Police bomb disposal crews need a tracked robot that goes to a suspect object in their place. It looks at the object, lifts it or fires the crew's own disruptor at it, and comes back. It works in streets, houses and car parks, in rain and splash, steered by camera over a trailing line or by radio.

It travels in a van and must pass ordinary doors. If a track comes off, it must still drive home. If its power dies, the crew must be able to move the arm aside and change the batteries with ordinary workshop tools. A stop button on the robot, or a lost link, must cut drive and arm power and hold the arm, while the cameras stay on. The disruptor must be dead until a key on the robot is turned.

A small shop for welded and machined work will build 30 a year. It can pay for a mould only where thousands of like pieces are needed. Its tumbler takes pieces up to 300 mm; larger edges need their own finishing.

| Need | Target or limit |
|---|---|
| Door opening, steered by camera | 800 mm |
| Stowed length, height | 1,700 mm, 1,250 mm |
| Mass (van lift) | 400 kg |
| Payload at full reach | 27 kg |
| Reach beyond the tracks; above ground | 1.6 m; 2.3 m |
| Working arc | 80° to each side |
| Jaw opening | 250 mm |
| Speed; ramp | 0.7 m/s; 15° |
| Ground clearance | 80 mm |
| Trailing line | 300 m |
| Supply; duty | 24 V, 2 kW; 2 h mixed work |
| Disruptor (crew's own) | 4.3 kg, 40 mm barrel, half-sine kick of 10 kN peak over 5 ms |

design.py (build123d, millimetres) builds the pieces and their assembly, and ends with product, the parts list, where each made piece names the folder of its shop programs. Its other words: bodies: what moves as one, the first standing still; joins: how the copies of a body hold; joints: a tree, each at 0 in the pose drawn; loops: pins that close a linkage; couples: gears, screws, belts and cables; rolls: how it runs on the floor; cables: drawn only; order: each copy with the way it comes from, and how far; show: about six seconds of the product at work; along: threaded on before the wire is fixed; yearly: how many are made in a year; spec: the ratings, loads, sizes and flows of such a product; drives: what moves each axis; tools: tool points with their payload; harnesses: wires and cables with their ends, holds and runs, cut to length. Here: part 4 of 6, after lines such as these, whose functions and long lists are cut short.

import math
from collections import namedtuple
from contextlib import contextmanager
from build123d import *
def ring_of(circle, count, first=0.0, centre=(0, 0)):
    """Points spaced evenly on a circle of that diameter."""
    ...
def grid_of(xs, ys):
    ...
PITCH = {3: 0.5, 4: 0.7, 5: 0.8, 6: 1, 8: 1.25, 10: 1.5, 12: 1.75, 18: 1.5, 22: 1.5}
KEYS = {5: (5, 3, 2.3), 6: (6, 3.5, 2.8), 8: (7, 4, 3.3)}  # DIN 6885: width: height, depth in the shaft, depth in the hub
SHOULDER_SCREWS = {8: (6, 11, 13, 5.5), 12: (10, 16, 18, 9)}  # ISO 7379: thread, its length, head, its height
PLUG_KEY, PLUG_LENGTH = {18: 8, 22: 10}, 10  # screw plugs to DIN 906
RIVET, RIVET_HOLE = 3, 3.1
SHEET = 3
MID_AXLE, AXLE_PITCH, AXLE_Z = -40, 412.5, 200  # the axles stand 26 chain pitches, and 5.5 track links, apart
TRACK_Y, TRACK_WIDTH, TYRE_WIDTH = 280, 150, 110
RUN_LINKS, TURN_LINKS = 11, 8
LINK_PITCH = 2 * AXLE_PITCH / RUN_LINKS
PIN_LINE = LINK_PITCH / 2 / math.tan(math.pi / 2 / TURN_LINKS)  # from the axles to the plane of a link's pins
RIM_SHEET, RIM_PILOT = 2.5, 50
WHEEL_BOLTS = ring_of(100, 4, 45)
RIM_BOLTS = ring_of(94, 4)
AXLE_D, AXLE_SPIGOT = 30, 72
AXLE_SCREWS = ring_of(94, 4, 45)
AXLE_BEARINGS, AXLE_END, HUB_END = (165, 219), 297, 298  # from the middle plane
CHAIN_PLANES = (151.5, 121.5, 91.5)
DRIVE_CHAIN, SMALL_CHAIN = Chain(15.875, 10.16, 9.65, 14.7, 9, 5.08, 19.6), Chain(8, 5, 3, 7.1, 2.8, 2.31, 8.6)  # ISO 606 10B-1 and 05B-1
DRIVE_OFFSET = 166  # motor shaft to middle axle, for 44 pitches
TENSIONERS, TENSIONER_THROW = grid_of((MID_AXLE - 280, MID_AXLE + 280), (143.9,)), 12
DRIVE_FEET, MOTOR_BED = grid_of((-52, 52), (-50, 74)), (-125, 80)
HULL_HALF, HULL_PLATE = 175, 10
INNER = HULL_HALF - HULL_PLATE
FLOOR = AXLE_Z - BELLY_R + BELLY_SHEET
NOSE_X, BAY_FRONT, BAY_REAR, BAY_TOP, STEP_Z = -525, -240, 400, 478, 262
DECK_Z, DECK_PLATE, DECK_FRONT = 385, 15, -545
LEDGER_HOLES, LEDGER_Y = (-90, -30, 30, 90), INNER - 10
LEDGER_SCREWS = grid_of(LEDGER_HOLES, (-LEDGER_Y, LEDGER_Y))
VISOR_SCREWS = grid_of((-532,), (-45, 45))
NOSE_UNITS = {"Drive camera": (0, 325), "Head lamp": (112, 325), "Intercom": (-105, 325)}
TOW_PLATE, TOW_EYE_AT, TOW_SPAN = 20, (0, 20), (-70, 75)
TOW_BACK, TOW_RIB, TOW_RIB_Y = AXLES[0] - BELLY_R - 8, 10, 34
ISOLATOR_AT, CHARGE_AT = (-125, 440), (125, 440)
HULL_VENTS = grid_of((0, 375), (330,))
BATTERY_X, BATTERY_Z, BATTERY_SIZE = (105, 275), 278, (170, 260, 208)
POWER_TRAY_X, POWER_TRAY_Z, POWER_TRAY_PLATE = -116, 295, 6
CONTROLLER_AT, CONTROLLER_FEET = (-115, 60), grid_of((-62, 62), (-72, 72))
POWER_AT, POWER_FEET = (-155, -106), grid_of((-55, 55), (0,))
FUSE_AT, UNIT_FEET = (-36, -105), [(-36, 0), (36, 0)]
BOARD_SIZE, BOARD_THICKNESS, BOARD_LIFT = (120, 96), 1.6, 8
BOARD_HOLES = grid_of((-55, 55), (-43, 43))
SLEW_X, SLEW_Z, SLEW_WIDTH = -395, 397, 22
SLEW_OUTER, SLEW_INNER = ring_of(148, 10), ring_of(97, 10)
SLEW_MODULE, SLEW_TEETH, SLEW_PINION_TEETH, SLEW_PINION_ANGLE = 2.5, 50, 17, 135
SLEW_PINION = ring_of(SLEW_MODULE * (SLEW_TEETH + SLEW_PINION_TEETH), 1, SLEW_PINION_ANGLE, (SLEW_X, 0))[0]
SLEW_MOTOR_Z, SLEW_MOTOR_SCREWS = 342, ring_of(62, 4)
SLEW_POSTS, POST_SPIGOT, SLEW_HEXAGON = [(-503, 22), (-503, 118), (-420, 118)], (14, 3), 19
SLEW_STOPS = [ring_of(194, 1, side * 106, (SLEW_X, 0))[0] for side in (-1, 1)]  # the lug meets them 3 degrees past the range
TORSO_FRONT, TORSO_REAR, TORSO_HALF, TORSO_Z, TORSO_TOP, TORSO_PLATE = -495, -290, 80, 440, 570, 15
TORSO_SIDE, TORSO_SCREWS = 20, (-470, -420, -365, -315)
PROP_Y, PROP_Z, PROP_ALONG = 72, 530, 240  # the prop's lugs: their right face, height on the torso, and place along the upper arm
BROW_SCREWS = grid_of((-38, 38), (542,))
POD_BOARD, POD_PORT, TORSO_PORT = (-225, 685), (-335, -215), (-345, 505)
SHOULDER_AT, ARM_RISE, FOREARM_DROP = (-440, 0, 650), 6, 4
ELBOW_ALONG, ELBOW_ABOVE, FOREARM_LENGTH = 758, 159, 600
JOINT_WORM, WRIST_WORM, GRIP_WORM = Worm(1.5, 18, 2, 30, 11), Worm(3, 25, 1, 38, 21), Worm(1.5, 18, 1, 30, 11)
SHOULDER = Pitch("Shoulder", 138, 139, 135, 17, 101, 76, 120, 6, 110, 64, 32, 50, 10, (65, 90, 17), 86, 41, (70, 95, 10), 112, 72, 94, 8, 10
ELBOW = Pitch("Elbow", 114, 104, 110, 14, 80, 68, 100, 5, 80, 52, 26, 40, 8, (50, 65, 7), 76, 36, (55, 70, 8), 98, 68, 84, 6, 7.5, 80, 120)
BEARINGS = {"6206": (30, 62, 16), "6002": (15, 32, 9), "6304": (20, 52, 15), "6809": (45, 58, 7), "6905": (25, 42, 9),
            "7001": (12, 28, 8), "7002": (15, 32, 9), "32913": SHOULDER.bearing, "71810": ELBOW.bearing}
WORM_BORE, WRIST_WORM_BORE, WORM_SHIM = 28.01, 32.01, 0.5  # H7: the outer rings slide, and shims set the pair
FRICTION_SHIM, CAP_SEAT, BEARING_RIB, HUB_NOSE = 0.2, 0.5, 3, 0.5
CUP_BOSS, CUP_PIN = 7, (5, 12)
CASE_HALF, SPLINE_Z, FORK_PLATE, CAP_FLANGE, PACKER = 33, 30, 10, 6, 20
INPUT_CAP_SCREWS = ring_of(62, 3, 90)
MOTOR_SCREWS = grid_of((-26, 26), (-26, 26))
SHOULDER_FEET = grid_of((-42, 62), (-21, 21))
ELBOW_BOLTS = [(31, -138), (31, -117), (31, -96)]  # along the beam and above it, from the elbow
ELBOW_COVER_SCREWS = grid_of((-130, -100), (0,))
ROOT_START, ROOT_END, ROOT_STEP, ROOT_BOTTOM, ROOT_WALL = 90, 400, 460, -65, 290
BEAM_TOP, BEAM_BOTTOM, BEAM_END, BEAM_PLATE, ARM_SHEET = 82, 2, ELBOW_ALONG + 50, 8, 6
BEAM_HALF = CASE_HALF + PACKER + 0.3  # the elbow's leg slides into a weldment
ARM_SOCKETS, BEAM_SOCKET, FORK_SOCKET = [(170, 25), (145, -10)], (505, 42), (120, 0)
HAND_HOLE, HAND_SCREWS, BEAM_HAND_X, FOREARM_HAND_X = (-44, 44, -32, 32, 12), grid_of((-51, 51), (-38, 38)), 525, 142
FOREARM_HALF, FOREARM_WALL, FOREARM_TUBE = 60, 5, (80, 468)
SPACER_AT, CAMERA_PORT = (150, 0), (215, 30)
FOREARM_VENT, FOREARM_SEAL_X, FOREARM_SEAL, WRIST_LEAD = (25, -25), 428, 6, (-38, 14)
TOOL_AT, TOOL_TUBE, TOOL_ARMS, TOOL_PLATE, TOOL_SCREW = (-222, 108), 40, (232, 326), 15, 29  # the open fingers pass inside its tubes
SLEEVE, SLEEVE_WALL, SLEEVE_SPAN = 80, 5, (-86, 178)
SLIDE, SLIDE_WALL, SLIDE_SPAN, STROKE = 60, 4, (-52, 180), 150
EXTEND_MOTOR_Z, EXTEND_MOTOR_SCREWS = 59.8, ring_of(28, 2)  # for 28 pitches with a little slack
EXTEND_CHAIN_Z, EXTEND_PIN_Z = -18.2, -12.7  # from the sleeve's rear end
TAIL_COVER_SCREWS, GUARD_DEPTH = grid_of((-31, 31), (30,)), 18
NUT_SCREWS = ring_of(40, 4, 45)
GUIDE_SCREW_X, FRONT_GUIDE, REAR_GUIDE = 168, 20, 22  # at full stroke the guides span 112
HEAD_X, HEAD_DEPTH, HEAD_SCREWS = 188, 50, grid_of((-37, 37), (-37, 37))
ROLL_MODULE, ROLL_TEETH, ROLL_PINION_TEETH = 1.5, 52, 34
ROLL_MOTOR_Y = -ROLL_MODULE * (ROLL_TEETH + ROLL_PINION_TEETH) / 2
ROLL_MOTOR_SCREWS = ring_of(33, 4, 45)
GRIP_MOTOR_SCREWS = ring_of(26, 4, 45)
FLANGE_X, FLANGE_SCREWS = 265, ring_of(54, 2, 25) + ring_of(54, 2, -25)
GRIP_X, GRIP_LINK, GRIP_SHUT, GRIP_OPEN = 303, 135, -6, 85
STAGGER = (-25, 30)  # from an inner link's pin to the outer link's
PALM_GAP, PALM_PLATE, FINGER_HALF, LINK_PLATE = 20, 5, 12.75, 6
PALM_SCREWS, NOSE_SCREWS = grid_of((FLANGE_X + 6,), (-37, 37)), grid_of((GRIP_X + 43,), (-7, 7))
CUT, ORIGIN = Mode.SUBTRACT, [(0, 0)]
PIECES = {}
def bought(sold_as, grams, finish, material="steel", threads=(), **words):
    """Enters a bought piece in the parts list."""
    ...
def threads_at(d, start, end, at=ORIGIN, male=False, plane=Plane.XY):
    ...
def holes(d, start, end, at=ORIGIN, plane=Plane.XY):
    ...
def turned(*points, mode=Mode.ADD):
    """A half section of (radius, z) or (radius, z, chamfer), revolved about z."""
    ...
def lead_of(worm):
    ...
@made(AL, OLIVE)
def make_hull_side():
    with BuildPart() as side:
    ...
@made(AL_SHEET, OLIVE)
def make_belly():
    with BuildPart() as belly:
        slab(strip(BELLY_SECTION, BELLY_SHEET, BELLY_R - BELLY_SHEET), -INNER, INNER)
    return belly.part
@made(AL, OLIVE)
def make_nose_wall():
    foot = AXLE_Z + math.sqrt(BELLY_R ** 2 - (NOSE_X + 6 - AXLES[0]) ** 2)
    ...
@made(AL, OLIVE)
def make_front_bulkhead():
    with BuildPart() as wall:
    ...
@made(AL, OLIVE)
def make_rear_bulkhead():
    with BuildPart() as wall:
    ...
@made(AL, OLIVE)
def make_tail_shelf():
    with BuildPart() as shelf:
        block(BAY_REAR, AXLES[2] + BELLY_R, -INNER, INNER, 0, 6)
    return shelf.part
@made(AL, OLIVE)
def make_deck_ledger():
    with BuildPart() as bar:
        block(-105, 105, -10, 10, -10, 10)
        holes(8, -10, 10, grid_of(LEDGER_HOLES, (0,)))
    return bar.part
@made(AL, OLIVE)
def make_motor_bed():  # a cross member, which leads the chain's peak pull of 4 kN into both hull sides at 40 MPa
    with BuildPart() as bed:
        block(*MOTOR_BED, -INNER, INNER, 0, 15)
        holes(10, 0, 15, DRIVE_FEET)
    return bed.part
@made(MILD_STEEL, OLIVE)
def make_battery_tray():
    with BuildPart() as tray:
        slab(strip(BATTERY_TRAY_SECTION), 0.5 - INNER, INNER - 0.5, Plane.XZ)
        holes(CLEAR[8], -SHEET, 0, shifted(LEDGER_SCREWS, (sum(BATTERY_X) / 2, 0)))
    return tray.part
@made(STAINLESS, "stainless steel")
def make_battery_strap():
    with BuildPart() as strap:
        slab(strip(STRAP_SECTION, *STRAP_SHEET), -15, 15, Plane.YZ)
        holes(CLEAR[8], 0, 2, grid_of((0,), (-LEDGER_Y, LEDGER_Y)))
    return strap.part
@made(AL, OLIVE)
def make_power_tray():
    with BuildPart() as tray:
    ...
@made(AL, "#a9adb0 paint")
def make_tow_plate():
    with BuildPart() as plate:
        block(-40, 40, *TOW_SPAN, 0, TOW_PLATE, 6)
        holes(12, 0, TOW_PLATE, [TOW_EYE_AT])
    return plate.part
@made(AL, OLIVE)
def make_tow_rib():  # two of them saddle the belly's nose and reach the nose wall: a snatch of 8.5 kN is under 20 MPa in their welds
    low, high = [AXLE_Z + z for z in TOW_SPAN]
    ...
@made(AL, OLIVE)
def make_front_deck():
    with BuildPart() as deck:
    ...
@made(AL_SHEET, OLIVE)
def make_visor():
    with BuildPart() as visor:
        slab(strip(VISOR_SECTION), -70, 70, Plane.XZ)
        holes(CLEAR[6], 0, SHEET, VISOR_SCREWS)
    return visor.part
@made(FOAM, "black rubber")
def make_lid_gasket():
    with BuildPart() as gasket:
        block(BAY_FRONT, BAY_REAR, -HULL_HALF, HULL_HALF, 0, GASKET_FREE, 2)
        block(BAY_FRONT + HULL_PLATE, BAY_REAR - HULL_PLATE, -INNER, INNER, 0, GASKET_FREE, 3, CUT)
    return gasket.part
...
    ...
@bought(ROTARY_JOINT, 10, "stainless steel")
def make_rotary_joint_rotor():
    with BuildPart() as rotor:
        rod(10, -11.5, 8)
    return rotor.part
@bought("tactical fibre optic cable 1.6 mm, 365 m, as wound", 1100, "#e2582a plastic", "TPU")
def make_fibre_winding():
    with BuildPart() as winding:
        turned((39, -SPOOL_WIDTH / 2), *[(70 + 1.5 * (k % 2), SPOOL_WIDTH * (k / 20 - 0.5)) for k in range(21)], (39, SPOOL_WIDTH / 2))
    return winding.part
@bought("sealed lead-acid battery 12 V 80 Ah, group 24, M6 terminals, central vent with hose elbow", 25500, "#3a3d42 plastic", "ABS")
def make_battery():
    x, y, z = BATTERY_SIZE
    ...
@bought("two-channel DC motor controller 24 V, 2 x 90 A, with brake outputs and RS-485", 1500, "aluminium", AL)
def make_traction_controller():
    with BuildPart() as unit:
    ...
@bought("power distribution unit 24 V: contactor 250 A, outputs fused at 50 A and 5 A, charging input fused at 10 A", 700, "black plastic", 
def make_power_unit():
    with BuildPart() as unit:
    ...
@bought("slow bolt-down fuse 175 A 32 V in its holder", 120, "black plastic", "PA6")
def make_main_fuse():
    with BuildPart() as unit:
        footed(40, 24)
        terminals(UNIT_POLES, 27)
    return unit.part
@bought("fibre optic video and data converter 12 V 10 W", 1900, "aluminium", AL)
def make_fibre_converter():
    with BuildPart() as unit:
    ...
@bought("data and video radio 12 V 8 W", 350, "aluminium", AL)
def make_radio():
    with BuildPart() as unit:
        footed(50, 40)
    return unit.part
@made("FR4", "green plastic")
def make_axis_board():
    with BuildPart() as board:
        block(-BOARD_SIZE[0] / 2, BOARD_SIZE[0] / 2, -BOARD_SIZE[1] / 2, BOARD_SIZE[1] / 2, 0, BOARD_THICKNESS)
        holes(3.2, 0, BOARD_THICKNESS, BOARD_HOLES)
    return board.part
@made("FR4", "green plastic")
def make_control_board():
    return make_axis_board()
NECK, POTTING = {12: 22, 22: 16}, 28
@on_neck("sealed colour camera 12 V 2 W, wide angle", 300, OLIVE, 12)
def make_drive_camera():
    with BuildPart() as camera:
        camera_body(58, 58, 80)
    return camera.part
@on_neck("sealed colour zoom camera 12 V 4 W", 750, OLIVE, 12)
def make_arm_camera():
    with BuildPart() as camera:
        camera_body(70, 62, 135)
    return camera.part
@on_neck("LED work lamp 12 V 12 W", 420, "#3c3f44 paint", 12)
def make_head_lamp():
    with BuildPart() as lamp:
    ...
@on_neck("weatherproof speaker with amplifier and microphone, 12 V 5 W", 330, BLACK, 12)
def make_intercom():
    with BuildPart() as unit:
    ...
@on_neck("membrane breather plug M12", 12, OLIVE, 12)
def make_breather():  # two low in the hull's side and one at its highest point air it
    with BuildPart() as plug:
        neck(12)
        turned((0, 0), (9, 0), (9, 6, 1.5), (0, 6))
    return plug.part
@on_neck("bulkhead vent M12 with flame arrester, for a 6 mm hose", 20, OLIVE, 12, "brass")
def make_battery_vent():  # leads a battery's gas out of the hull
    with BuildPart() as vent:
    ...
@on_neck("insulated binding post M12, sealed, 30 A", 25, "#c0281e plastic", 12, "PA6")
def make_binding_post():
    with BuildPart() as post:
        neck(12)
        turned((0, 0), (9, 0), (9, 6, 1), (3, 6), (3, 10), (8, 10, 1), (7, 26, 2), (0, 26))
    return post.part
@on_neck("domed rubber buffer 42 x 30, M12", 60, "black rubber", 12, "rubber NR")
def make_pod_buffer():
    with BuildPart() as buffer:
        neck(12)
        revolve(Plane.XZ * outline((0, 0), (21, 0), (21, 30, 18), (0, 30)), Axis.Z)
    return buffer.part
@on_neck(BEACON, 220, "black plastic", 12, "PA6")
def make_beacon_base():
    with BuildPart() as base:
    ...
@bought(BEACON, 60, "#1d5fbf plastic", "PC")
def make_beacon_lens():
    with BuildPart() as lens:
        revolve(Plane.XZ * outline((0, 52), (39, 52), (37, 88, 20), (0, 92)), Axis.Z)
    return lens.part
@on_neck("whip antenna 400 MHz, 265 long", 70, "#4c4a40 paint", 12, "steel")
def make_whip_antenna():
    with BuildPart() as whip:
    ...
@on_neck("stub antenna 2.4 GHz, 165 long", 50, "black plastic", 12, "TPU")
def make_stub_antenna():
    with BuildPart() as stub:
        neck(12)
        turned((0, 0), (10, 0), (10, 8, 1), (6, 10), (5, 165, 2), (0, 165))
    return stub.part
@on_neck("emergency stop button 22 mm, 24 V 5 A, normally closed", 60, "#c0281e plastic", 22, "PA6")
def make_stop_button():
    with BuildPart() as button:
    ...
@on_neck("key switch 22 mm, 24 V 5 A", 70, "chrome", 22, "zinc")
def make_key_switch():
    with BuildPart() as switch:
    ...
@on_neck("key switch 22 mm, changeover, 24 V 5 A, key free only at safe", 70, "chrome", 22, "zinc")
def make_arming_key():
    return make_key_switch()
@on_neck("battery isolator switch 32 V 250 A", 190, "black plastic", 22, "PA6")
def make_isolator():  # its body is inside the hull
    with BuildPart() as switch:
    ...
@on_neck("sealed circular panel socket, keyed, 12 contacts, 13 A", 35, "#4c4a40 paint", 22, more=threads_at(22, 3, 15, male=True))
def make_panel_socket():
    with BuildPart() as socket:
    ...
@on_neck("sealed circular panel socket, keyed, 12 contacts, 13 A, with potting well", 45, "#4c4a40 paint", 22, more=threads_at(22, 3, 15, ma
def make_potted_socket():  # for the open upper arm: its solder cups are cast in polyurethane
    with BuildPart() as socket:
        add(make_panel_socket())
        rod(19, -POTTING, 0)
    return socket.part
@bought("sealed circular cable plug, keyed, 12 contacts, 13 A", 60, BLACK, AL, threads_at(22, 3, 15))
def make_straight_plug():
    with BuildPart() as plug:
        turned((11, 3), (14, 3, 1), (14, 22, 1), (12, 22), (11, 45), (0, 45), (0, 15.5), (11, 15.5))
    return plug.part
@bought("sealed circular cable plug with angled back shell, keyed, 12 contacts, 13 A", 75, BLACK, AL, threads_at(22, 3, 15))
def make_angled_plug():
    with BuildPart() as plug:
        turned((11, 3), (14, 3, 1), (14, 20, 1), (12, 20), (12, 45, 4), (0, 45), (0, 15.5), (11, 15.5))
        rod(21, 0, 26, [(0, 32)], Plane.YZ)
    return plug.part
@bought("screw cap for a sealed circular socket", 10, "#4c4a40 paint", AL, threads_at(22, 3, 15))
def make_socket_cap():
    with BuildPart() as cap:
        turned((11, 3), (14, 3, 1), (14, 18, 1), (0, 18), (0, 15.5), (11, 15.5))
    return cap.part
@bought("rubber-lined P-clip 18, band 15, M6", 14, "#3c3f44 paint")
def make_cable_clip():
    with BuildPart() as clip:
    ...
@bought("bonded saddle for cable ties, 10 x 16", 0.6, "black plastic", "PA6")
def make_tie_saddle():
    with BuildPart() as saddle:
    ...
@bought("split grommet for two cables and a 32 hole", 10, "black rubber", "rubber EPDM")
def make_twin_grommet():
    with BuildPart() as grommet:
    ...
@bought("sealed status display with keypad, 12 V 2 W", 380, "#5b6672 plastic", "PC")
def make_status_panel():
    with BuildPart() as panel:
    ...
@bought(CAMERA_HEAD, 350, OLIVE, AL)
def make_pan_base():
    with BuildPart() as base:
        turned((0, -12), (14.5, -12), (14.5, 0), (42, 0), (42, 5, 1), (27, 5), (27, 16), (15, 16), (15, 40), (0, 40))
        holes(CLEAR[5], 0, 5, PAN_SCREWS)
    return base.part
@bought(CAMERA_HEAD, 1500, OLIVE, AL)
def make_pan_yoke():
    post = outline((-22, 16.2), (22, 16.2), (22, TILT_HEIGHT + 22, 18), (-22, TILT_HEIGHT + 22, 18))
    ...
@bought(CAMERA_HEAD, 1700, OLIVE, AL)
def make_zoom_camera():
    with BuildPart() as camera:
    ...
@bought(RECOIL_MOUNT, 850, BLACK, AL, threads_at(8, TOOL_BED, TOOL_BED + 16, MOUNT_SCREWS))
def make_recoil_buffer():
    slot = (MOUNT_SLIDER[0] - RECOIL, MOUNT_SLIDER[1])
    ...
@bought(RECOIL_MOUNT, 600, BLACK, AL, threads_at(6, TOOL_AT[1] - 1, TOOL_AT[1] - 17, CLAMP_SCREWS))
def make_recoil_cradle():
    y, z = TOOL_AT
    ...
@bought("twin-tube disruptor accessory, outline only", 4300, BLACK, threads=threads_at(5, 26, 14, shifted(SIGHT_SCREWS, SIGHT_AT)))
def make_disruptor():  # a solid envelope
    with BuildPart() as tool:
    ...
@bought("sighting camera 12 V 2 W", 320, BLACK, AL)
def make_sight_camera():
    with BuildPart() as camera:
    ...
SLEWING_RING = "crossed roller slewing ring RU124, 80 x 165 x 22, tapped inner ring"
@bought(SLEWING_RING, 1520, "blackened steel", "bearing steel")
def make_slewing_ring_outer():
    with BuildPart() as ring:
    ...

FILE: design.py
@bought(SLEWING_RING, 1080, "blackened steel", "bearing steel", threads_at(5, SLEW_WIDTH, 0, SLEW_INNER))
def make_slewing_ring_inner():
    with BuildPart() as ring:
        turned((40, 0, 0.5), (62, 0), *raceway(62, SLEW_WIDTH, 4), (62, SLEW_WIDTH), (40, SLEW_WIDTH, 0.5))
        holes(5, 0, SLEW_WIDTH, SLEW_INNER)
    return ring.part


# ================================================================ the robot, copy by copy, in the order of its assembly
PLACES, BODIES, JOINS, ORDER = {}, {"hull": []}, [], [[]]
JOINTS, COUPLES, LOOPS, DRIVES, WHEELS = [], [], [], [], []
SOCKETS, PLUGGED = {}, {}
X, Y, Z = Vector(1, 0, 0), Vector(0, 1, 0), Vector(0, 0, 1)
SIDE, ACROSS, OVER = Plane.XZ.location, Plane.YZ.location, Rot(180, 0, 0)
WORLD = Location()
ARM = Pos(*SHOULDER_AT) * Rot(0, -ARM_RISE, 0)
ARM_END = ARM * Pos(ELBOW_ALONG, 0, ELBOW_ABOVE)
ELBOW_AXIS = ARM_END * SIDE * Rot(0, 0, -90)
FOREARM = ARM_END * Rot(0, ARM_RISE - FOREARM_DROP, 0) * Rot(0, 0, 180)
WRIST = FOREARM * Pos(FOREARM_LENGTH, 0, 0)
TOOL = WRIST * ACROSS
SCREW_STANDARDS = {"Cap screw": "ISO4762", "Button screw": "ISO7380", "Countersunk screw": "ISO10642", "Wheel bolt": "ISO4017", "Set screw": "ISO4026"}


def spot(frame, *point):
    return [round(v, 4) for v in (frame * Pos(*point)).position]


def way(frame, direction=Z):
    return (frame * Pos(direction)).position - frame.position


def up(z):
    return Pos(0, 0, z)


def put(piece, body, place):
    """Enters one copy, and gives its name."""
    PLACES.setdefault(piece, []).append(place)
    BODIES.setdefault(body, []).append(f"{piece}-{len(PLACES[piece])}")
    return BODIES[body][-1]


def step(copies, come=None, travel=40, then=(), **words):
    """then: further straight moves, where the first doesn't lead into the open."""
    if then:
        words["path"] = [list(move) for move in (come * travel, *then)]
    ORDER[-1].append({"put": copies, **({"from": list(come), "travel": travel} if come is not None and not {"path", "in_place"} & set(words) else {}), **words})


def fit(piece, body, place, come=None, travel=40, to=None, by="weld", **words):
    """Puts one copy in place. It comes along its own z unless told otherwise, and is joined to another if that is named."""
    copy = put(piece, body, place)
    step([copy], way(place) if come is None else come, travel, **words)
    JOINS.extend([copy, other, by] for other in ([to] if isinstance(to, str) else to or []))
    return copy


@contextmanager
def bench(name, come=None, travel=200, **words):
    """What is fitted meanwhile is built aside, and then put in as one."""
    ORDER.append([])
    yield
    steps = ORDER.pop()
    ORDER[-1].append({"group": name, "steps": steps})
    step(["@" + name], come, travel, **words)

def standard(name, sold_as, **words):
    PIECES[name] = {"bought": sold_as, **words}
    return name


def several(piece, body, frame, at, travel, then=()):
    copies = [put(piece, body, frame * Pos(*p)) for p in at]
    step(copies, way(frame), travel, then)
    return copies


def screws(m, length, body, frame, at=ORIGIN, kind="Cap screw", then=()):  # class 12.9, flat heads 10.9; their thread locker isn't listed as a join
    return several(standard(f"{kind} M{m}x{length}", f"{SCREW_STANDARDS[kind]} M{m}x{length}", finish="#6f6e64 steel"), body, frame, at, length + 2, then)


def rivets(frame, at):
    several(standard(f"Rivet {RIVET}x4", f"RIVET {RIVET}x4"), "hull", frame, at, 10)


def lock_nuts(m, body, frame, at=ORIGIN):
    several(standard(f"Lock nut M{m}", f"ISO7040 M{m}"), body, frame, at, 14)


def standoffs(m, length, body, frame, at):
    threads = threads_at(m, 0, -m - 3, male=True) + threads_at(m, length, length - 2 * m)
    several(standard(f"Standoff M{m}x{length}", f"hexagon standoff M{m} x {length}, male and female", material="steel", finish="zinc steel", threads=threads), body, frame, at, 10)


def shoulder_screws(d, length, body, frame, at=ORIGIN):
    m, thread, _, _ = SHOULDER_SCREWS[d]
    name = standard(f"Shoulder screw {d}x{length}", f"shoulder screw ISO 7379, {d} x {length}, M{m}", material="steel", finish="#6f6e64 steel", threads=threads_at(m, -length, -length - thread, male=True))
    several(name, body, frame, at, length + thread + 2)


def pivot_screw(length, body, frame):
    shoulder_screws(8, length, body, frame)
    lock_nuts(6, body, frame * up(-length) * OVER)


def spring_pins(d, length, body, frame, seats, at=ORIGIN):
    name = standard(f"Spring pin {d}x{length}", f"slotted spring pin ISO 8752 {d} x {length}, heavy duty", material="spring steel", finish="#6f6e64 steel")
    JOINS.extend([pin, seat, "press"] for pin in several(name, body, frame, at, length + 3) for seat in seats)


def screw_plug(m, body, place):
    threads = threads_at(m, 0, -PLUG_LENGTH, male=True)
    fit(standard(f"Screw plug M{m}", f"taper screw plug DIN 906 M{m} x {PITCH[m]}, hexagon socket {PLUG_KEY[m]}", material="steel", finish="#6f6e64 steel", threads=threads), body, place)


def clinch_nuts(m, frame, at, sheet):
    JOINS.extend([nut, sheet, "press"] for nut in several(standard(f"Clinch nut M{m}", f"CLINCH M{m}"), "hull", frame, at, 10))


def grommet(sizes, body, place, wall):
    name = standard("Split grommet {}x{}x{}".format(*sizes), "split cable grommet: hole {}, wall {}, bore {}".format(*sizes), material="rubber EPDM", finish="black rubber")
    fit(name, body, place, travel=sizes[1] + 5, to=wall, by="snap")


def key(shaft, width, middle, length, body, frame, seat, then=()):  # its seat is P9, and drawn at the key's size
    name = standard(f"Key {width}x{length}", f"parallel key DIN 6885 A {width} x {KEYS[width][0]} x {length}", material="steel", finish="bright steel")
    fit(name, body, frame * Pos(shaft / 2 - KEYS[width][1], 0, middle) * Rot(0, 90, 0), travel=KEYS[width][1] + 1, to=seat, by="press", then=then)


def bearing(number, place, seat, shaft, travel=40):
    """seat and shaft: the body and the copy that each ring is pressed into or onto; no copy, where it slides."""
    kind = {"6": "sealed ball bearing", "7": "angular contact ball bearing", "3": "taper roller bearing"}[number[0]]
    sold_as, rings = f"{kind} {number}, " + " x ".join(map(str, BEARINGS[number])), []
    for ring, (body, mate) in (("outer", seat), ("inner", shaft)):
        rings.append(put(standard(f"Bearing {number} {ring} ring", sold_as, material="bearing steel", finish="ground steel"), body, place))
        if mate:
            JOINS.append([rings[-1], mate, "press"])
    step(rings, way(place), travel)


def shim(sizes, body, place, travel=60, kind="shim rings DIN 988"):
    name = standard("Shim {}x{}x{}".format(*sizes), kind + " {} x {}, packed to about {}".format(*sizes), material="steel", finish="bright steel")
    fit(name, body, place, travel=travel)


def seal(sizes, body, place, seat):  # drawn as it sits, without its oversize
    name = standard("Shaft seal {}x{}x{}".format(*sizes), "radial shaft seal {} x {} x {}, NBR".format(*sizes), material="rubber NBR", finish="black rubber")
    fit(name, body, place, travel=80, to=seat, by="press")


def plain_bush(sizes, body, place, seat):
    name = standard("Flanged bush {}x{}x{}".format(*sizes), "flanged plain bush {} x {} x {}".format(*sizes), material="filled PA6", finish="dark grey plastic")
    fit(name, body, place, travel=12, to=seat, by="press")


def place_of(copy):
    piece, _, number = copy.rpartition("-")
    return PLACES[piece][int(number) - 1]


def body_of(copy):
    return next(body for body, members in BODIES.items() if copy in members)


def coming(piece):
    """The name that the next copy of a piece will have."""
    return f"{piece}-{len(PLACES.get(piece, [])) + 1}"


def motor(piece, body, rotor, place, spin=0, travel=45):
    pair = [put(piece, body, place), put(piece + " shaft", rotor, place * Rot(0, 0, spin))]
    step(pair, way(place), travel)
    return pair


def panel_unit(piece, m, body, place, wall, *then, way_in=None):
    fit(piece, body, place, **(way_in or {}))
    nut = standard(f"Panel nut M{m}", f"panel nut M{m} x {PITCH[m]}", material="brass", finish="nickel", threads=threads_at(m, 0, 5))
    fit(nut, body, place * up(-wall) * OVER, travel=NECK[m] - wall + (2 if m == 12 or piece == "Panel socket" else 20), then=then)
    return place


def panel_socket(name, body, place, wall, *then):
    piece = "Potted socket" if body == "upper arm" else "Panel socket"
    SOCKETS[name] = coming(piece)
    panel_unit(piece, 22, body, place, wall, *then)


def board(piece, body, place):
    standoffs(3, BOARD_LIFT, body, place, BOARD_HOLES)
    fit(piece, body, place * up(BOARD_LIFT))
    screws(3, 6, body, place * up(BOARD_LIFT + BOARD_THICKNESS), BOARD_HOLES)


def hinge(name, on, moves, frame, axis=Z, span=None, **words):
    JOINTS.append({"name": name, "type": "hinge", "on": on, "moves": moves, "at": list(frame.position), "axis": list(way(frame, axis)), **({"range": list(span)} if span else {}), **words})


def couple(follows, drive, between, **words):
    COUPLES.append({"follows": follows, "drive": drive, "between": between, **words})


def drive(joint, by, rated, peak, speed, brake=True):  # extension, traverse, pan and tilt have a self-locking screw or worm for their brake
    DRIVES.append({"joint": joint, "by": by, "rated": rated, "peak": peak, "speed": speed, "brake": brake})


def left_of(y, frame=WORLD):
    """For a plate drawn in side view: its thickness runs from y toward -y."""
    return frame * Pos(0, y, 0) * SIDE


def behind(x, frame=WORLD):
    """For a plate drawn in end view: its thickness runs from x toward +x."""
    return frame * Pos(x, 0, 0) * ACROSS


def on_flank(side, y, at, frame=WORLD):
    """On a wall that faces +y or -y, with z outward and y up."""
    return frame * Pos(at[0], side * y, at[1]) * Rot(0, 0, 90 + 90 * side) * SIDE


SIDES = {"right": Pos(MID_AXLE, 0, AXLE_Z), "left": Pos(MID_AXLE, 0, AXLE_Z) * Rot(0, 0, 180)}  # one set, turned half round
OUTWARD = Rot(-90, 0, 0)
Axle = namedtuple("Axle", "body frame stack tyre")
TRAYS = {"Battery tray": (sum(BATTERY_X) / 2, BATTERY_Z, SHEET), "Power tray": (POWER_TRAY_X, POWER_TRAY_Z, POWER_TRAY_PLATE)}


def build_hull():
    belly = fit("Belly", "hull", SIDE, Z)
    beds = [fit("Motor bed", "hull", frame * Pos(DRIVE_OFFSET, 0, FLOOR - AXLE_Z), to=belly) for frame in SIDES.values()]
    sides = [fit("Hull side", "hull", left_of(y), come, to=[belly, *beds]) for y, come in ((HULL_HALF, Y), (-INNER, -Y))]
    for side, plate in zip((1, -1), sides):
        for x, top in [(SLEW_X, DECK_Z), *[(x, z - thickness) for x, z, thickness in TRAYS.values()]]:
            fit("Deck ledger", "hull", Pos(x, side * LEDGER_Y, top - 10), -side * Y, to=plate)
    nose = fit("Nose wall", "hull", behind(NOSE_X), Z, 130, sides + [belly])
    ribs = [fit("Tow rib", "hull", left_of(y), -X, to=[belly, nose]) for y in (TOW_RIB_Y, TOW_RIB - TOW_RIB_Y)]
    bow = behind(TOW_BACK - TOW_PLATE) * Pos(0, AXLE_Z)
    fit("Tow plate", "hull", bow, -X, to=ribs)
    fit("Front bulkhead", "hull", behind(BAY_FRONT), Z, 230, sides)
    bulkhead = fit("Rear bulkhead", "hull", behind(BAY_REAR - HULL_PLATE), Z, 230, sides)
    fit("Tail shelf", "hull", up(STEP_Z - 6), Z, to=sides + [belly, bulkhead])
    fit("Towing eye", "hull", bow * Pos(*TOW_EYE_AT) * OVER * Rot(0, 0, 90))
    for side in (1, -1):
        for x, z in TENSIONERS:
            bolt = Pos(x, side * INNER, z) * Rot(90 * side, 0, 0)
            fit("Chain tensioner", "hull", bolt * Rot(0, 0, 90 * side) * Pos(-TENSIONER_THROW, 0))
            fit("Tensioner washer", "hull", bolt * up(55), travel=10)
            screws(8, 65, "hull", bolt * up(57))


def end_washer(body, place, length=25, then=()):
    fit("End washer", body, place, travel=10, then=then)
    screws(10, length, body, place * up(8), kind="Countersunk screw", then=then)


def build_drive_motors():
    sprockets = {}
    for side, slide in (("left", 290), ("right", -60)):
        place, body = SIDES[side] * Pos(DRIVE_OFFSET, 0, 0), f"{side} motor shaft"
        shaft = place * OUTWARD
        with bench(f"{side} motor", path=[[0, 0, 1], [slide, 0, 0], [0, 0, 400]] if side == "left" else [[slide, 0, 0], [0, 0, 400]]):
            pair = [put("Drive motor", "hull", place), put("Drive motor shaft", body, shaft)]
            step(pair, Z)
            key(AXLE_D, 8, 80, 25, body, shaft, pair[1])
            sprockets[side] = fit("Motor sprocket", body, shaft * up(CHAIN_PLANES[2]))
            end_washer(body, shaft * up(CHAIN_PLANES[2] + 4.5))
        screws(10, 25, "hull", place * up(FLOOR + 27 - AXLE_Z), DRIVE_FEET)
        hinge(body, "hull", body, Pos(place.position), -Y)
        drive(f"{side} drive", pair, 135, 300, 260)
    return sprockets


def build_axle(side, k):
    """k counts the axles from the middle one, toward the side's motor."""
    half, (outer, middle, inner) = DRIVE_CHAIN.tooth / 2, CHAIN_PLANES
    body, frame = f"{side} {('middle', 'rear', 'front')[k if side == 'right' else -k]} wheel", SIDES[side] * Pos(k * AXLE_PITCH, 0, 0) * OUTWARD
    stack = {-1: [("Link sprocket", up(outer)), ("Axle spacer", up(middle - half))],
             0: [("Link sprocket", up(outer)), ("Link sprocket", up(middle)), ("Axle sprocket", up(inner))],
             1: [("Axle spacer", up(outer - half)), ("Link sprocket", up(middle) * OVER)]}[k]
    piece, (start, sprocket_key) = ("End axle", END_AXLE) if k else ("Middle axle", MIDDLE_AXLE)
    out, from_above = way(frame), [X * -40, Z * 330] if "rear" in body else [Z * 380]
    with bench(body + " axle", out, 130):
        housing, shaft = fit("Axle housing", "hull", frame), coming(piece)
        bearing("6206", frame * up(AXLE_BEARINGS[0] + 16) * OVER, ("hull", housing), (body, shaft))
        fit(piece, body, frame, travel=200)
        bearing("6206", frame * up(AXLE_BEARINGS[1]), ("hull", housing), (body, shaft), 90)
        seal((40, 62, 7), "hull", frame * up(238), housing)
        key(AXLE_D, 8, *sprocket_key, body, frame, shaft)
        key(AXLE_D, 8, *HUB_KEY, body, frame, shaft)
    screws(8, 20, "hull", frame * up(HULL_HALF + 10), AXLE_SCREWS)
    fitted = [fit(name, body, frame * at, -out, at.position.Z - start + 28, then=from_above) for name, at in [("Axle spacer", up(outer + half))] + stack]
    end_washer(body, frame * up(start - 1) * OVER, then=from_above)
    fit("Wheel hub", body, frame, travel=70)
    fit("Hub cap", body, frame * up(HUB_END))
    screws(10, 25, body, frame * up(HUB_END + 5))
    with bench(body, out, 120):
        tyre = fit("Tyre", body, frame * up(TRACK_Y))
        for turn in (WORLD, OVER):
            fit("Rim half", body, frame * up(TRACK_Y) * turn, travel=70, to=tyre, by="press")  # the beads are tight on their tapered seats
        screws(8, 16, body, frame * up(TRACK_Y + RIM_SHEET), RIM_BOLTS, "Button screw")
        lock_nuts(8, body, frame * up(TRACK_Y - RIM_SHEET) * OVER, RIM_BOLTS)
    screws(12, 20, body, frame * up(TRACK_Y + RIM_SHEET), WHEEL_BOLTS, "Wheel bolt")
    hinge(body if k else f"{side} drive", "hull", body, Pos((frame * up(TRACK_Y)).position), -Y)
    return Axle(body, frame, fitted[1:], tyre)


def build_running_gear():
    ends = {side: [build_axle(side, k) for k in (-1, 1)] for side in SIDES}
    motors = build_drive_motors()
    for side, (far, near) in ends.items():
        middle = build_axle(side, 0)
        loops = (("Link chain", far.frame, far.body, far.stack[0]), ("Link chain", middle.frame, near.body, near.stack[1]), ("Motor chain", middle.frame, f"{side} motor shaft", motors[side]))
        for (piece, frame, follower, driven), plane, driving in zip(loops, CHAIN_PLANES, middle.stack):
            couple(follower, f"{side} drive", [driven, driving], belt=fit(piece, "hull", frame * up(plane), in_place="wound"))
        WHEELS.append([f"{side} drive", middle.tyre])


def build_tracks():  # the tracks run round with the tyres, and come off when these are let down; they are listed with the hull
    stations = [Rot(0, 180 * half, 0) * Pos(min(k, RUN_LINKS) * LINK_PITCH - AXLE_PITCH, 0, 0) * Rot(0, max(k - RUN_LINKS, 0) * 180 / TURN_LINKS, 0) * up(PIN_LINE)
                for half in (0, 1) for k in range(RUN_LINKS + TURN_LINKS)]
    tracks, links = {side: Pos(MID_AXLE, side * TRACK_Y, AXLE_Z) for side in (1, -1)}, []
    master = RUN_LINKS + TURN_LINKS // 2
    for station in stations:
        links.append([put("Track link", "hull", track * station) for track in tracks.values()])
        step(links[-1], way(station), 70)
    for (side, track), chain in zip(tracks.items(), zip(*links)):
        places = [track * station * Pos(LINK_PITCH / 2, 0, 0) * Rot(-90 * side, 0, 0) for station in stations]
        riveted = [k for k in range(len(stations)) if k != master]
        pins = [put("Track pin", "hull", places[k]) for k in riveted]
        step(pins, side * Y, 170)
        JOINS.extend([pin, chain[k], "stake"] for pin, k in zip(pins, riveted))
        JOINS.extend([pin, chain[(k + 1) % len(chain)], "press"] for pin, k in zip(pins, riveted))
        fit("Master pin", "hull", places[master], travel=170, to=chain[master + 1], by="press")
        screws(4, 8, "hull", places[master] * up(-PIN_GRIP) * OVER, kind="Button screw")


def build_supply():
    for tray, (x, z, _) in TRAYS.items():
        fit(tray, "hull", up(z), travel=220)
        screws(8, 16, "hull", Pos(x, 0, z), LEDGER_SCREWS[2:6], "Button screw")
    for piece, at, turn, feet in (("Traction controller", CONTROLLER_AT, 0, CONTROLLER_FEET), ("Power unit", POWER_AT, 0, POWER_FEET), ("Main fuse", FUSE_AT, 90, UNIT_FEET)):
        place = Pos(*at, POWER_TRAY_Z) * Rot(0, 0, turn)
        fit(piece, "hull", place, travel=200)
        screws(5, 10, "hull", place * up(4), feet)
    for piece, (y, z) in NOSE_UNITS.items():
        panel_unit(piece, 12, "hull", Pos(NOSE_X, y, z) * Rot(0, 0, 180) * ACROSS, 6)
    for side, piece in ((1, "Battery vent"), (-1, "Breather")):
        for at in HULL_VENTS:
            panel_unit(piece, 12, "hull", on_flank(side, HULL_HALF, at), HULL_PLATE, way_in={"travel": NECK[12] + 1, "then": [Z * 200]})
    for x, turn, hole in zip(BATTERY_X, (180, 0), LEDGER_HOLES[::3]):
        strap = Pos(sum(BATTERY_X) / 2 + hole, 0, BATTERY_Z)
        fit("Battery", "hull", Pos(x, 0, BATTERY_Z) * Rot(0, 0, turn), travel=220)
        fit("Battery strap", "hull", strap, travel=220)
        screws(8, 16, "hull", strap * up(2), grid_of((0,), (-LEDGER_Y, LEDGER_Y)), "Button screw")


def build_torso():  # the deck and all other bolted faces are bedded on liquid gasket, which isn't drawn
    ring, pinion = Pos(SLEW_X, 0, SLEW_Z), Pos(*SLEW_PINION, SLEW_MOTOR_Z)
    deck_top, plate_top = DECK_Z + DECK_PLATE, SLEW_MOTOR_Z + 8
    mesh = 180 + SLEW_PINION_ANGLE * (1 + SLEW_TEETH / SLEW_PINION_TEETH) + 180 / SLEW_PINION_TEETH
    with bench("slewing deck", Z, 250):
        fit("Front deck", "hull", up(DECK_Z))
        step([put("Slewing ring outer", "hull", ring), put("Slewing ring inner", "torso", ring)], Z)
        screws(5, 25, "hull", ring * up(SLEW_WIDTH - 5.4), SLEW_OUTER)
        gear = fit("Slew gear", "torso", ring, -Z)
        screws(5, 50, "torso", ring * up(-40) * OVER, SLEW_INNER)
        several("Slew stop", "hull", up(deck_top), SLEW_STOPS, 30)
        screws(12, 35, "hull", up(DECK_Z) * OVER, SLEW_STOPS)
        with bench("slewing drive", -Z, 60):
            fit("Slew motor plate", "hull", up(SLEW_MOTOR_Z))
            pair = motor("Slew motor", "hull", "slew pinion", pinion * OVER, -mesh)
            screws(6, 16, "hull", pinion * up(8), SLEW_MOTOR_SCREWS, "Button screw")
            small = fit("Slew pinion", "slew pinion", pinion * up(15) * Rot(0, 0, mesh))
            fit("Large washer", "slew pinion", pinion * up(40))
            screws(5, 10, "slew pinion", pinion * up(41.5))
            several("Slew post", "hull", up(plate_top), SLEW_POSTS, 10)
        screws(8, 55, "hull", up(SLEW_MOTOR_Z) * OVER, [(x, -y) for x, y in SLEW_POSTS])
    screws(8, 30, "hull", Pos(SLEW_X, 0, deck_top), LEDGER_SCREWS)
    panel_unit("Isolator", 22, "hull", behind(BAY_FRONT + HULL_PLATE) * Pos(*ISOLATOR_AT), HULL_PLATE)
    charge = Pos(BAY_FRONT, *CHARGE_AT) * Rot(0, -90, 0)
    panel_socket("charge", "hull", charge, HULL_PLATE)
    fit("Socket cap", "hull", charge, travel=20)
    fit("Visor", "hull", up(deck_top))
    screws(6, 16, "hull", up(deck_top + SHEET), VISOR_SCREWS, "Button screw")
    with bench("turntable", Z, 40):
        table = fit("Turntable", "torso", ring * up(SLEW_WIDTH))
        fit("Slew seal", "torso", ring * up(SLEW_WIDTH), -Z, to=table, by="press")
    with bench("torso", Z, 60):
        floor = fit("Torso floor", "torso", up(TORSO_Z))
        walls = [fit("Torso right", "torso", left_of(TORSO_HALF), Z, to=floor), fit("Torso left", "torso", left_of(TORSO_SIDE - TORSO_HALF), Z, to=floor)]
        for x in (TORSO_FRONT, TORSO_REAR - TORSO_PLATE):
            fit("Torso end", "torso", behind(x), Z, 110, walls + [floor])
        fit("Torso chin", "torso", behind(TORSO_FRONT - TORSO_PLATE), -X, to=walls)
        fit("Slew lug", "torso", Pos(SLEW_X, 0, TORSO_Z), -Z, to=floor)
        fit("Prop lug", "torso", left_of(PROP_Y) * Pos(TORSO_REAR, PROP_Z) * Rot(0, 0, -90), X, to=walls[0])
    grommet((36, TORSO_SIDE, 7), "torso", left_of(-TORSO_HALF) * Pos(*TORSO_PORT), walls[1])
    screws(5, 45, "torso", Pos(SLEW_X, 0, TORSO_WALL[0]), SLEW_INNER)
    hinge("torso", "hull", "torso", ring, span=(-90, 90))
    hinge("slew pinion", "hull", "slew pinion", pinion)
    couple("slew pinion", "torso", [small, gear], ratio=-SLEW_TEETH / SLEW_PINION_TEETH)
    drive("torso", pair, 200, 400, 15)


def build_worm_stage(joint, body, frame):
    """The middle of a pitch joint: case, input shaft, worm and motor."""
    name = joint.name.lower()
    rotor, screw = name + " input", name + " worm"
    line = frame * Pos(0, WORM_Y, 0) * ACROSS
    case, shaft, worm, cap = fit(joint.name + " case", body, frame), coming("Input shaft"), coming("Joint worm"), coming("Input cap")
    bearing("7001", line * up(-WORM_SEAT - 8), (body, None), (screw, worm), 115)
    bearing("6002", frame * up(-22), (body, case), (rotor, shaft), 60)
    with bench(rotor, way(frame), 90):
        fit("Input shaft", rotor, frame)
        key(WHEEL_BORE, 5, 0, 16, rotor, frame, shaft)
        wheel = fit("Worm wheel", rotor, frame, travel=60)
    fit("Joint worm", screw, line * Rot(0, 0, 90), travel=115, lead=lead_of(JOINT_WORM), at=list(line.position))
    bearing("7001", line * up(WORM_SEAT), (body, None), (screw, worm), 70)
    shim((20, 28, WORM_SHIM), body, line * up(WORM_SEAT + 8))
    fit("Worm sleeve", body, line, travel=60)
    bearing("6002", frame * up(13), (body, cap), (rotor, shaft))
    fit("Input cap", body, frame)
    screws(4, 12, body, frame * up(29), INPUT_CAP_SCREWS, "Countersunk screw")
    for z in (-33, 33):
        key(WHEEL_BORE, 5, z, 16, rotor, frame, shaft, [way(frame) * z])
    pair = motor(joint.name + " motor", body, screw, line * up(joint.motor_face) * Rot(0, 0, -90))
    screws(5, 12, body, line * up(joint.motor_face + 6), MOTOR_SCREWS)
    screw_plug(WORM_PORT, body, line * up(OIL_PLUG) * OVER)
    hinge(rotor, body, rotor, frame)
    hinge(screw, body, screw, line)
    couple(screw, rotor, [worm, wheel], ratio=-JOINT_WORM.teeth / JOINT_WORM.starts)
    return pair


def build_reducers(joint, body, link, frame, number):
    """A strain wave set in its barrel on each side of the middle."""
    name, (bore, _, _) = joint.name.lower(), joint.bearing
    for side, end in (("left", frame), ("right", frame * OVER)):
        out = way(end)
        generator = fit(joint.name + " wave generator", name + " input", end)
        fit("Large washer", name + " input", end * up(INPUT_END + 1))
        screws(5, 10, name + " input", end * up(INPUT_END + 2.5))
        fit(joint.name + " circular spline", body, end)
        with bench(f"{name} {side} barrel", out, 60):
            case = fit(joint.name + " barrel", body, end)
            bearing(number, end * up(joint.bearing_z + joint.bearing[2]) * OVER, (body, case), (link, coming(joint.name + " hub")), 90)
            with bench(f"{name} {side} output", -out, 120):
                hub = fit(joint.name + " hub", link, end)
                if side == "left":
                    sizes = (bore + 8, joint.cup - 2, 5)
                    ring = standard("Magnet ring {}x{}x{}".format(*sizes), "absolute encoder magnet ring {} x {} x {}".format(*sizes), material="steel", finish="blackened steel")
                    fit(ring, link, end * up(joint.cup_end + 0.5), travel=70, to=hub, by="glue")
                cup = fit(joint.name + " flexspline", link, end, -out)
                spring_pins(*CUP_PIN, link, end * up(joint.cup_end - CUP_PIN[1] / 2) * OVER, [hub, cup], cup_pins(joint))
                screws(joint.hub_screw, 2 * joint.hub_screw, link, end * up(joint.cup_end - CUP_BOSS) * OVER, cup_screws(joint))
            fit(joint.name + " spacer", link, end * up(joint.bearing_z + joint.bearing[2]), travel=50)
            bearing(number, end * up(pair_end(joint) - joint.bearing[2]), (body, case), (link, hub), 50)
            seal(joint.seal, body, end * up(joint.end - 1 - joint.seal[2]), case)
            radial = end * up(sensor_z(joint)) * Rot(0, 90, 0)
            if side == "left":
                fit("Read head", body, radial * up(joint.cup / 2))
            else:
                screws(8, 10, body, radial * up(joint.barrel / 2 - 0.5), kind="Set screw")
            if joint is SHOULDER:
                screws(8, 10, body, radial * OVER * up(joint.barrel / 2 - 0.5), kind="Set screw")
        screws(joint.screw, joint.seat - 20, body, end * up(joint.seat), spline_screws(joint))
    couple(name + " input", name, [generator, cup], ratio=-joint.ratio * (1 if joint is SHOULDER else -1), unit=True)


def build_caps(joint, link, frame):
    """The middle screw draws hub, inner rings, spacer, shims and cap solid. The shims only fill what is measured between bearing and cap, to 0.05, so the forks aren't sprung.
    Each cap takes the angle of its own reducer before its ring of screws is tightened, so both start unstrained and share the load.
    On its friction shim it then holds three times the reducer's peak torque."""
    face, sizes = joint.end + 1 + FORK_PLATE, (joint.cap_pilot, joint.cap, FRICTION_SHIM)
    grip = standard(joint.name + " friction shim", "diamond-coated friction shim {} x {} x {}, 8 holes".format(*sizes), material="steel", finish="grey steel")
    for end in (frame, frame * OVER):
        shim((48, 70, 1) if joint is SHOULDER else (43, 55, 1), link, end * up(pair_end(joint)), kind="laser-cut shim rings")
        fit(grip, link, end * up(face - CAP_SEAT), travel=10)
        fit(joint.name + " cap", link, end, travel=45)
        screws(joint.cap_screw, 16, link, end * up(face + CAP_FLANGE), ring_of(joint.cap_circle, 8, 22.5), "Button screw")
        end_washer(link, end * up(face + CAP_FLANGE - 8), 35)


def build_upper_arm():
    frame, body = Pos(*SHOULDER_AT) * SIDE, "upper arm"
    along, above = way(ARM, X), way(ARM)
    with bench("shoulder middle", Z, 60):
        pair = build_worm_stage(SHOULDER, "torso", frame)
        fit("Torso top", "torso", up(TORSO_WALL[1]), -Z)
        screws(10, 20, "torso", Pos(SHOULDER_AT[0], 0, TORSO_WALL[1] + 10) * OVER, SHOULDER_FEET)
    screws(8, 30, "torso", up(TORSO_TOP), grid_of(TORSO_SCREWS, (-TORSO_SCREW_Y, TORSO_SCREW_Y)), "Countersunk screw")
    fit("Shoulder stop", "torso", behind(TORSO_FRONT - 12), -X)
    screws(8, 25, "torso", behind(-TORSO_FRONT + 12, Rot(0, 0, 180)), BROW_SCREWS, "Button screw")
    build_reducers(SHOULDER, "torso", body, frame, "32913")
    hinge("shoulder", "torso", body, frame, span=(0, 180))
    with bench(body, above, 400):
        floor = fit("Beam floor", body, ARM * up(BEAM_BOTTOM))
        beam = []
        for side, piece in ((1, "Right beam side"), (-1, "Left beam side")):
            beam.append(fit(piece, body, left_of(side * BEAM_HALF + BEAM_PLATE * (side > 0), ARM), side * Y, to=floor))
            fit("Elbow packer", body, left_of(BEAM_HALF if side > 0 else PACKER - BEAM_HALF, ARM_END), above, 80, beam[-1])
        wall = fit("Root wall", body, behind(ROOT_WALL, ARM), -along, to=beam)
        end = fit("Root end", body, behind(ROOT_STEP - ARM_SHEET, ARM), -above, to=floor)
        plates = [fit("Arm top", body, ARM * up(ROOT_INSIDE[1]), to=beam + [wall]), fit("Root floor", body, ARM * up(ROOT_BOTTOM), -above, to=[wall, end])]
        fit("Prop lug", body, left_of(PROP_Y, ARM) * Pos(PROP_ALONG, ROOT_BOTTOM) * Rot(0, 0, 180), -above, to=plates[1])
        for side, piece in ((1, "Right shoulder fork"), (-1, "Left shoulder fork")):
            fit(piece, body, left_of(side * ROOT_HALF + FORK_PLATE * (side > 0), ARM), side * Y, to=plates)
            corner = ARM * Pos(ROOT_END, side * ROOT_HALF, 0) * Rot(0, 0, side * math.degrees(math.atan2(TAPER.Y, TAPER.X)))
            fit("Root taper", body, left_of(ARM_SHEET * (side > 0), corner), along, to=plates)
        for name, at in zip(("arm feed", "arm elbow"), ARM_SOCKETS):
            panel_socket(name, body, on_flank(1, ROOT_HALF + FORK_PLATE, at, ARM), FORK_PLATE)
        panel_socket("beam", body, on_flank(1, BEAM_HALF + BEAM_PLATE, BEAM_SOCKET, ARM), BEAM_PLATE, Y * -30, along * 340)
        build_elbow()
    build_caps(SHOULDER, body, frame)
    drive("shoulder", pair, 1100, 1650, 7.5)  # 0.96 N m x 15 x 0.75 x 160 x 0.65


def build_elbow():
    with bench("elbow", way(ARM, X), 330):
        pair = build_worm_stage(ELBOW, "upper arm", ELBOW_AXIS)
        build_reducers(ELBOW, "upper arm", "forearm", ELBOW_AXIS, "71810")
    for side in (1, -1):
        shoulder_screws(12, 40, "upper arm", on_flank(side, BEAM_HALF + BEAM_PLATE, (0, 0), ARM_END), [(-side * x, z) for x, z in ELBOW_BOLTS])
    cover = ARM_END * Pos(BEAM_END - ELBOW_ALONG, 0, 0) * ACROSS * Rot(0, 0, 90)
    fit("Beam cover", "upper arm", cover)
    screws(5, 10, "upper arm", cover * up(SHEET), ELBOW_COVER_SCREWS, "Button screw")
    hatch = ARM * Pos(BEAM_HAND_X, 0, BEAM_BOTTOM) * OVER
    fit("Beam hatch", "upper arm", hatch)
    screws(4, 8, "upper arm", hatch * up(SHEET), HAND_SCREWS, "Button screw")
    drive("elbow", pair, 550, 900, 10)  # 0.64 N m x 15 x 0.75 x 120 x 0.65


def build_forearm():
    body = "forearm"
    with bench(body, way(FOREARM), 150):
        tube = fit("Forearm tube", body, FOREARM)
        fit("Forearm end", body, behind(FOREARM_TUBE[0], FOREARM), way(FOREARM, -X), to=tube)
        for side, piece in ((1, "Left elbow fork"), (-1, "Right elbow fork")):
            out = way(FOREARM, side * Y)
            spacer = fit("Fork spacer", body, on_flank(side, FOREARM_HALF, SPACER_AT, FOREARM), to=tube)
            fit(piece, body, left_of(side * (ELBOW.end + 1) + FORK_PLATE * (side > 0), FOREARM), out, to=spacer)
        hood = [fit("Hood side", body, left_of(y, FOREARM), way(FOREARM), to=tube) for y in (FOREARM_HALF, SHEET - FOREARM_HALF)]
        fit("Hood top", body, FOREARM, to=hood)
        for x in TOOL_ARMS:
            fit("Tool arm", body, behind(x, FOREARM), Y, to=tube)
        for piece, arms in (("Tool web", ["Tool arm-1", "Tool arm-2"]), ("Tool gusset", ["Tool arm-2"])):
            fit(piece, body, FOREARM * up(FOREARM_HALF - 1), Y, 220, [tube, *arms])
        panel_socket("fork", body, on_flank(-1, ELBOW.end + 1 + FORK_PLATE, FORK_SOCKET, FOREARM), FORK_PLATE, Y * -105, way(FOREARM) * 100)
        panel_unit("Breather", 12, body, behind(FOREARM_TUBE[0], FOREARM) * Pos(*FOREARM_VENT) * OVER, SHEET, way(FOREARM, X) * 400)
    build_caps(ELBOW, body, ELBOW_AXIS)
    hinge("elbow", "upper arm", body, ELBOW_AXIS, -Z, (0, 180))


def build_telescope():
    ahead, tail = way(TOOL), TOOL * up(SLEEVE_SPAN[0]) * Rot(0, 0, 180)  # the motor lies under the sleeve, so that the long tail clears the hood
    sleeve = fit("Wrist sleeve", "wrist", TOOL)
    plate = fit("Sleeve tail", "wrist", tail * up(-8), -ahead, to=sleeve)
    for side in (1, -1):
        fit("Trunnion pad", "wrist", WRIST * Rot(-90 * side, 0, 0) * up(SLEEVE / 2), to=sleeve)
    plain_bush((10, 12, 7), "wrist", tail, plate)
    step([put("Thrust race", "wrist", tail), put("Thrust collar", "lead screw", tail)], ahead, 280)
    screw = fit("Lead screw", "lead screw", tail * Rot(0, 0, 90), travel=300)
    pair = motor("Extension motor", "wrist", "extension motor", tail * Pos(0, EXTEND_MOTOR_Z), 90, 25)
    screws(4, 14, "wrist", tail * Pos(0, EXTEND_MOTOR_Z, -8) * OVER, EXTEND_MOTOR_SCREWS, "Countersunk screw")
    fit("Thrust washer", "wrist", tail * up(-8) * OVER)
    plane, wheels = tail * up(EXTEND_CHAIN_Z) * Rot(0, 0, 90) * OVER, []
    for body, shaft, height in (("lead screw", screw, 0), ("extension motor", pair[1], EXTEND_MOTOR_Z)):
        wheels.append(fit("Extension sprocket", body, plane * Pos(height, 0)))
        spring_pins(3, 20, body, tail * Pos(10, height, EXTEND_PIN_Z) * Rot(0, 90, 0), [wheels[-1], shaft])
    couple("extension motor", "lead screw", wheels[::-1], belt=fit("Extension chain", "wrist", plane, in_place="wound"))
    guard = tail * up(-8) * Rot(0, 180, 0)
    fit("Chain guard", "wrist", guard)
    screws(4, 25, "wrist", guard * up(GUARD_DEPTH), TAIL_COVER_SCREWS)
    with bench("slide", ahead, 280):
        tube, foot = fit("Slide tube", "slide", TOOL), TOOL * up(SLIDE_SPAN[0]) * OVER
        fit("Slide foot", "slide", foot, to=tube)
        fit("Slide flange", "slide", TOOL * up(SLIDE_SPAN[1]), to=tube)
        fit("Slide wiper", "wrist", TOOL * up(SLEEVE_SPAN[1]), -ahead, 260, sleeve, "glue")
        fit("Front guide", "wrist", TOOL * up(GUIDE_SCREW_X), -ahead, 260)
        fit("Rear guide", "slide", foot * up(10))
        nut = fit("Lead nut", "slide", foot * up(20))
        screws(5, 25, "slide", foot * up(25), NUT_SCREWS)
    fit("Large washer", "lead screw", tail * up(LEAD_SCREW_END), travel=100)  # stops the nut 2 mm past the stroke, as the tail plate does at the other end
    screws(5, 10, "lead screw", tail * up(LEAD_SCREW_END + 1.5), then=[ahead * 100])
    for turn in range(0, 360, 90):
        face = TOOL * Rot(0, 0, turn) * Pos(SLEEVE / 2, 0, GUIDE_SCREW_X) * Rot(0, 90, 0)
        fit(standard("Washer M4", "ISO7089 M4"), "wrist", face, travel=10)
        screws(4, 10, "wrist", face * up(0.8), kind="Button screw")
    JOINTS.append({"name": "extend", "type": "slide", "on": "wrist", "moves": "slide", "at": list(TOOL.position), "axis": list(ahead), "range": [0, STROKE]})
    hinge("lead screw", "wrist", "lead screw", tail)
    hinge("extension motor", "wrist", "extension motor", tail * Pos(0, EXTEND_MOTOR_Z))
    couple("lead screw", "extend", [screw, nut], ratio=-360 / 4, unit=True)
    drive("extend", pair, 1400, 2000, 20)

def build_roll():
    ahead, lid = way(TOOL), TOOL * up(HEAD_X + HEAD_DEPTH)
    pinion = TOOL * Pos(ROLL_MOTOR_Y, 0, GEAR_X)
    mesh, spindle = 180 / ROLL_PINION_TEETH, coming("Roll spindle")
    with bench("roll head", ahead, 130):
        case = fit("Roll case", "slide", TOOL)
        bearing("6809", TOOL * up(GEAR_X - 7), ("slide", case), ("hand", spindle))
        pair = motor("Roll motor", "slide", "roll pinion", pinion * up(-6) * OVER, -mesh, 60)
        screws(4, 12, "slide", pinion, ROLL_MOTOR_SCREWS, "Countersunk screw")
        small = fit("Roll pinion", "roll pinion", pinion * Rot(0, 0, mesh), to=pair[1], by="glue")  # the hexagon drives it
        with bench("roll spindle", ahead, 100):
            fit("Roll spindle", "hand", TOOL)
            rings = [put("Slip ring stator", "slide", lid * up(SHEET)), put("Slip ring rotor", "hand", lid * up(SHEET))]
            step(rings, -ahead, 110)
            JOINS.append([rings[1], spindle, "glue"])
            grip = motor("Grip motor", "hand", "grip worm", TOOL * up(FLANGE_X - 5) * OVER, GRIP_MESH, 95)
            screws(3, 10, "hand", TOOL * up(FLANGE_X), GRIP_MOTOR_SCREWS, "Countersunk screw")
            fit("Roll lid", "slide", lid, -ahead, 130)
            screws(3, 5, "slide", lid * up(SHEET + 2), SLIP_RING_SCREWS)
            key(45, 5, GEAR_X + 7, 12, "hand", TOOL, spindle)  # narrow, as the spindle is hollow: 33 N m press it with 105 MPa
            gear = fit("Roll gear", "hand", TOOL * up(GEAR_X), -ahead, 120)
        # The rear bearing comes last, pressed on both rings at once: until then a tube backs the front one's inner ring through the case
        bearing("6809", TOOL * up(HEAD_X + 7) * OVER, ("slide", case), ("hand", spindle), 80)
        fit("Circlip", "hand", TOOL * up(HEAD_X - 1.8), -ahead, 70, to=spindle, by="snap")
    screws(6, 60, "slide", lid * up(SHEET), HEAD_SCREWS)
    hinge("wrist roll", "slide", "hand", TOOL * up(GEAR_X))
    hinge("roll pinion", "slide", "roll pinion", pinion)
    couple("roll pinion", "wrist roll", [small, gear], ratio=-ROLL_TEETH / ROLL_PINION_TEETH)
    drive("wrist roll", pair, 22, 33, 48)
    drive("grip", grip, 30, 40, 12)  # 7 N m x 30 x 0.3 with a dry worm, half on each finger: 220 N at the end of a link; the current limit sets it


GRIP_MESH = (90 + GRIP_SHUT + GRIP_CLOCKING) * GRIP_WORM.teeth


def build_gripper():
    heel, line, nose = TOOL * up(FLANGE_X), TOOL * up(GRIP_X) * OVER, TOOL * up(GRIP_X + 26)
    ahead, worm, outside = way(TOOL), coming("Grip worm"), PALM_GAP + PALM_PLATE
    halves, wheels, pins = {"left": WRIST, "right": WRIST * OVER}, {}, {}
    with bench("palm", ahead, 40):  # pressed together aside, where a tube can back each ring
        seat = fit("Palm heel", "hand", heel)
        bearing("7001", heel * up(4), ("hand", seat), ("grip worm", worm))
        with bench("grip worm", ahead, 40):
            fit("Grip worm", "grip worm", line * Rot(0, 0, GRIP_MESH), ahead)
            bearing("7001", nose, ("hand", coming("Palm nose")), ("grip worm", worm))
            fit("Palm nose", "hand", nose)
    screws(6, 12, "hand", heel * up(5), FLANGE_SCREWS)
    for side, half in halves.items():
        body, pin = f"{side} inner link", half * Pos(GRIP_X, GRIP_Y) * Rot(0, 0, GRIP_SHUT) * (OVER if side == "right" else WORLD)
        with bench(body, way(half, Y), 60):
            fit("Grip shaft", body, pin)
            wheels[side] = fit("Grip wheel", body, pin * Rot(0, 0, GRIP_CLOCKING))
        pins[body] = pin
        hinge("grip" if side == "left" else body, "hand", body, half * Pos(GRIP_X, GRIP_Y), span=(0, GRIP_OPEN - GRIP_SHUT) if side == "left" else None)
    for turn in (WORLD, OVER):
        fit("Mesh cover", "hand", WRIST * Pos(GRIP_X, 0) * turn, to=seat, by="glue")
        for body, pin in pins.items():
            fit("Inner link", body, pin * turn * up(WHEEL_HUB[1]))
    for name, face in zip(("upper palm plate", "lower palm plate"), halves.values()):
        with bench(name, way(face), 30):
            plate = fit("Palm plate", "hand", face * up(PALM_GAP))
            for y in (-GRIP_Y, GRIP_Y):
                plain_bush((10, 12, 6), "hand", face * Pos(GRIP_X, y, PALM_GAP) * OVER, plate)
        screws(5, 16, "hand", face * up(outside), PALM_SCREWS + NOSE_SCREWS, "Button screw")
    for side, half in halves.items():
        link, finger, upright = f"{side} outer link", f"{side} finger", OVER if side == "right" else WORLD
        root, knuckle = half * Pos(GRIP_X, GRIP_Y) * Pos(*STAGGER), half * Pos(GRIP_X, GRIP_Y) * Pos(LINK_END)
        with bench(link, way(half, Y), 60):
            spacer = fit("Link spacer", link, root)
            for turn in (WORLD, OVER):
                fit("Outer link", link, root * Rot(0, 0, GRIP_SHUT) * turn * up(WHEEL_HUB[1]), to=spacer, by="press")
        pivot_screw(2 * outside, "hand", root * upright * up(outside))
        with bench(finger, ahead, 60):
            jaw = fit("Finger", finger, knuckle)
            fit("Finger pad", finger, knuckle, way(half, -Y), to=jaw, by="glue")
        for at in ((0, 0), STAGGER):
            pivot_screw(2 * PALM_GAP, finger, knuckle * Pos(*at) * upright * up(PALM_GAP))
        hinge(link, "hand", link, root)
        hinge(finger, f"{side} inner link", finger, knuckle)
        LOOPS.append({"between": [finger, link], "at": spot(knuckle, *STAGGER), "axis": list(way(WRIST))})
    hinge("grip worm", "hand", "grip worm", line)
    couple("grip worm", "grip", [worm, wheels["left"]], ratio=GRIP_WORM.teeth)
    couple("right inner link", "grip worm", [wheels["right"], worm], ratio=1 / GRIP_WORM.teeth)
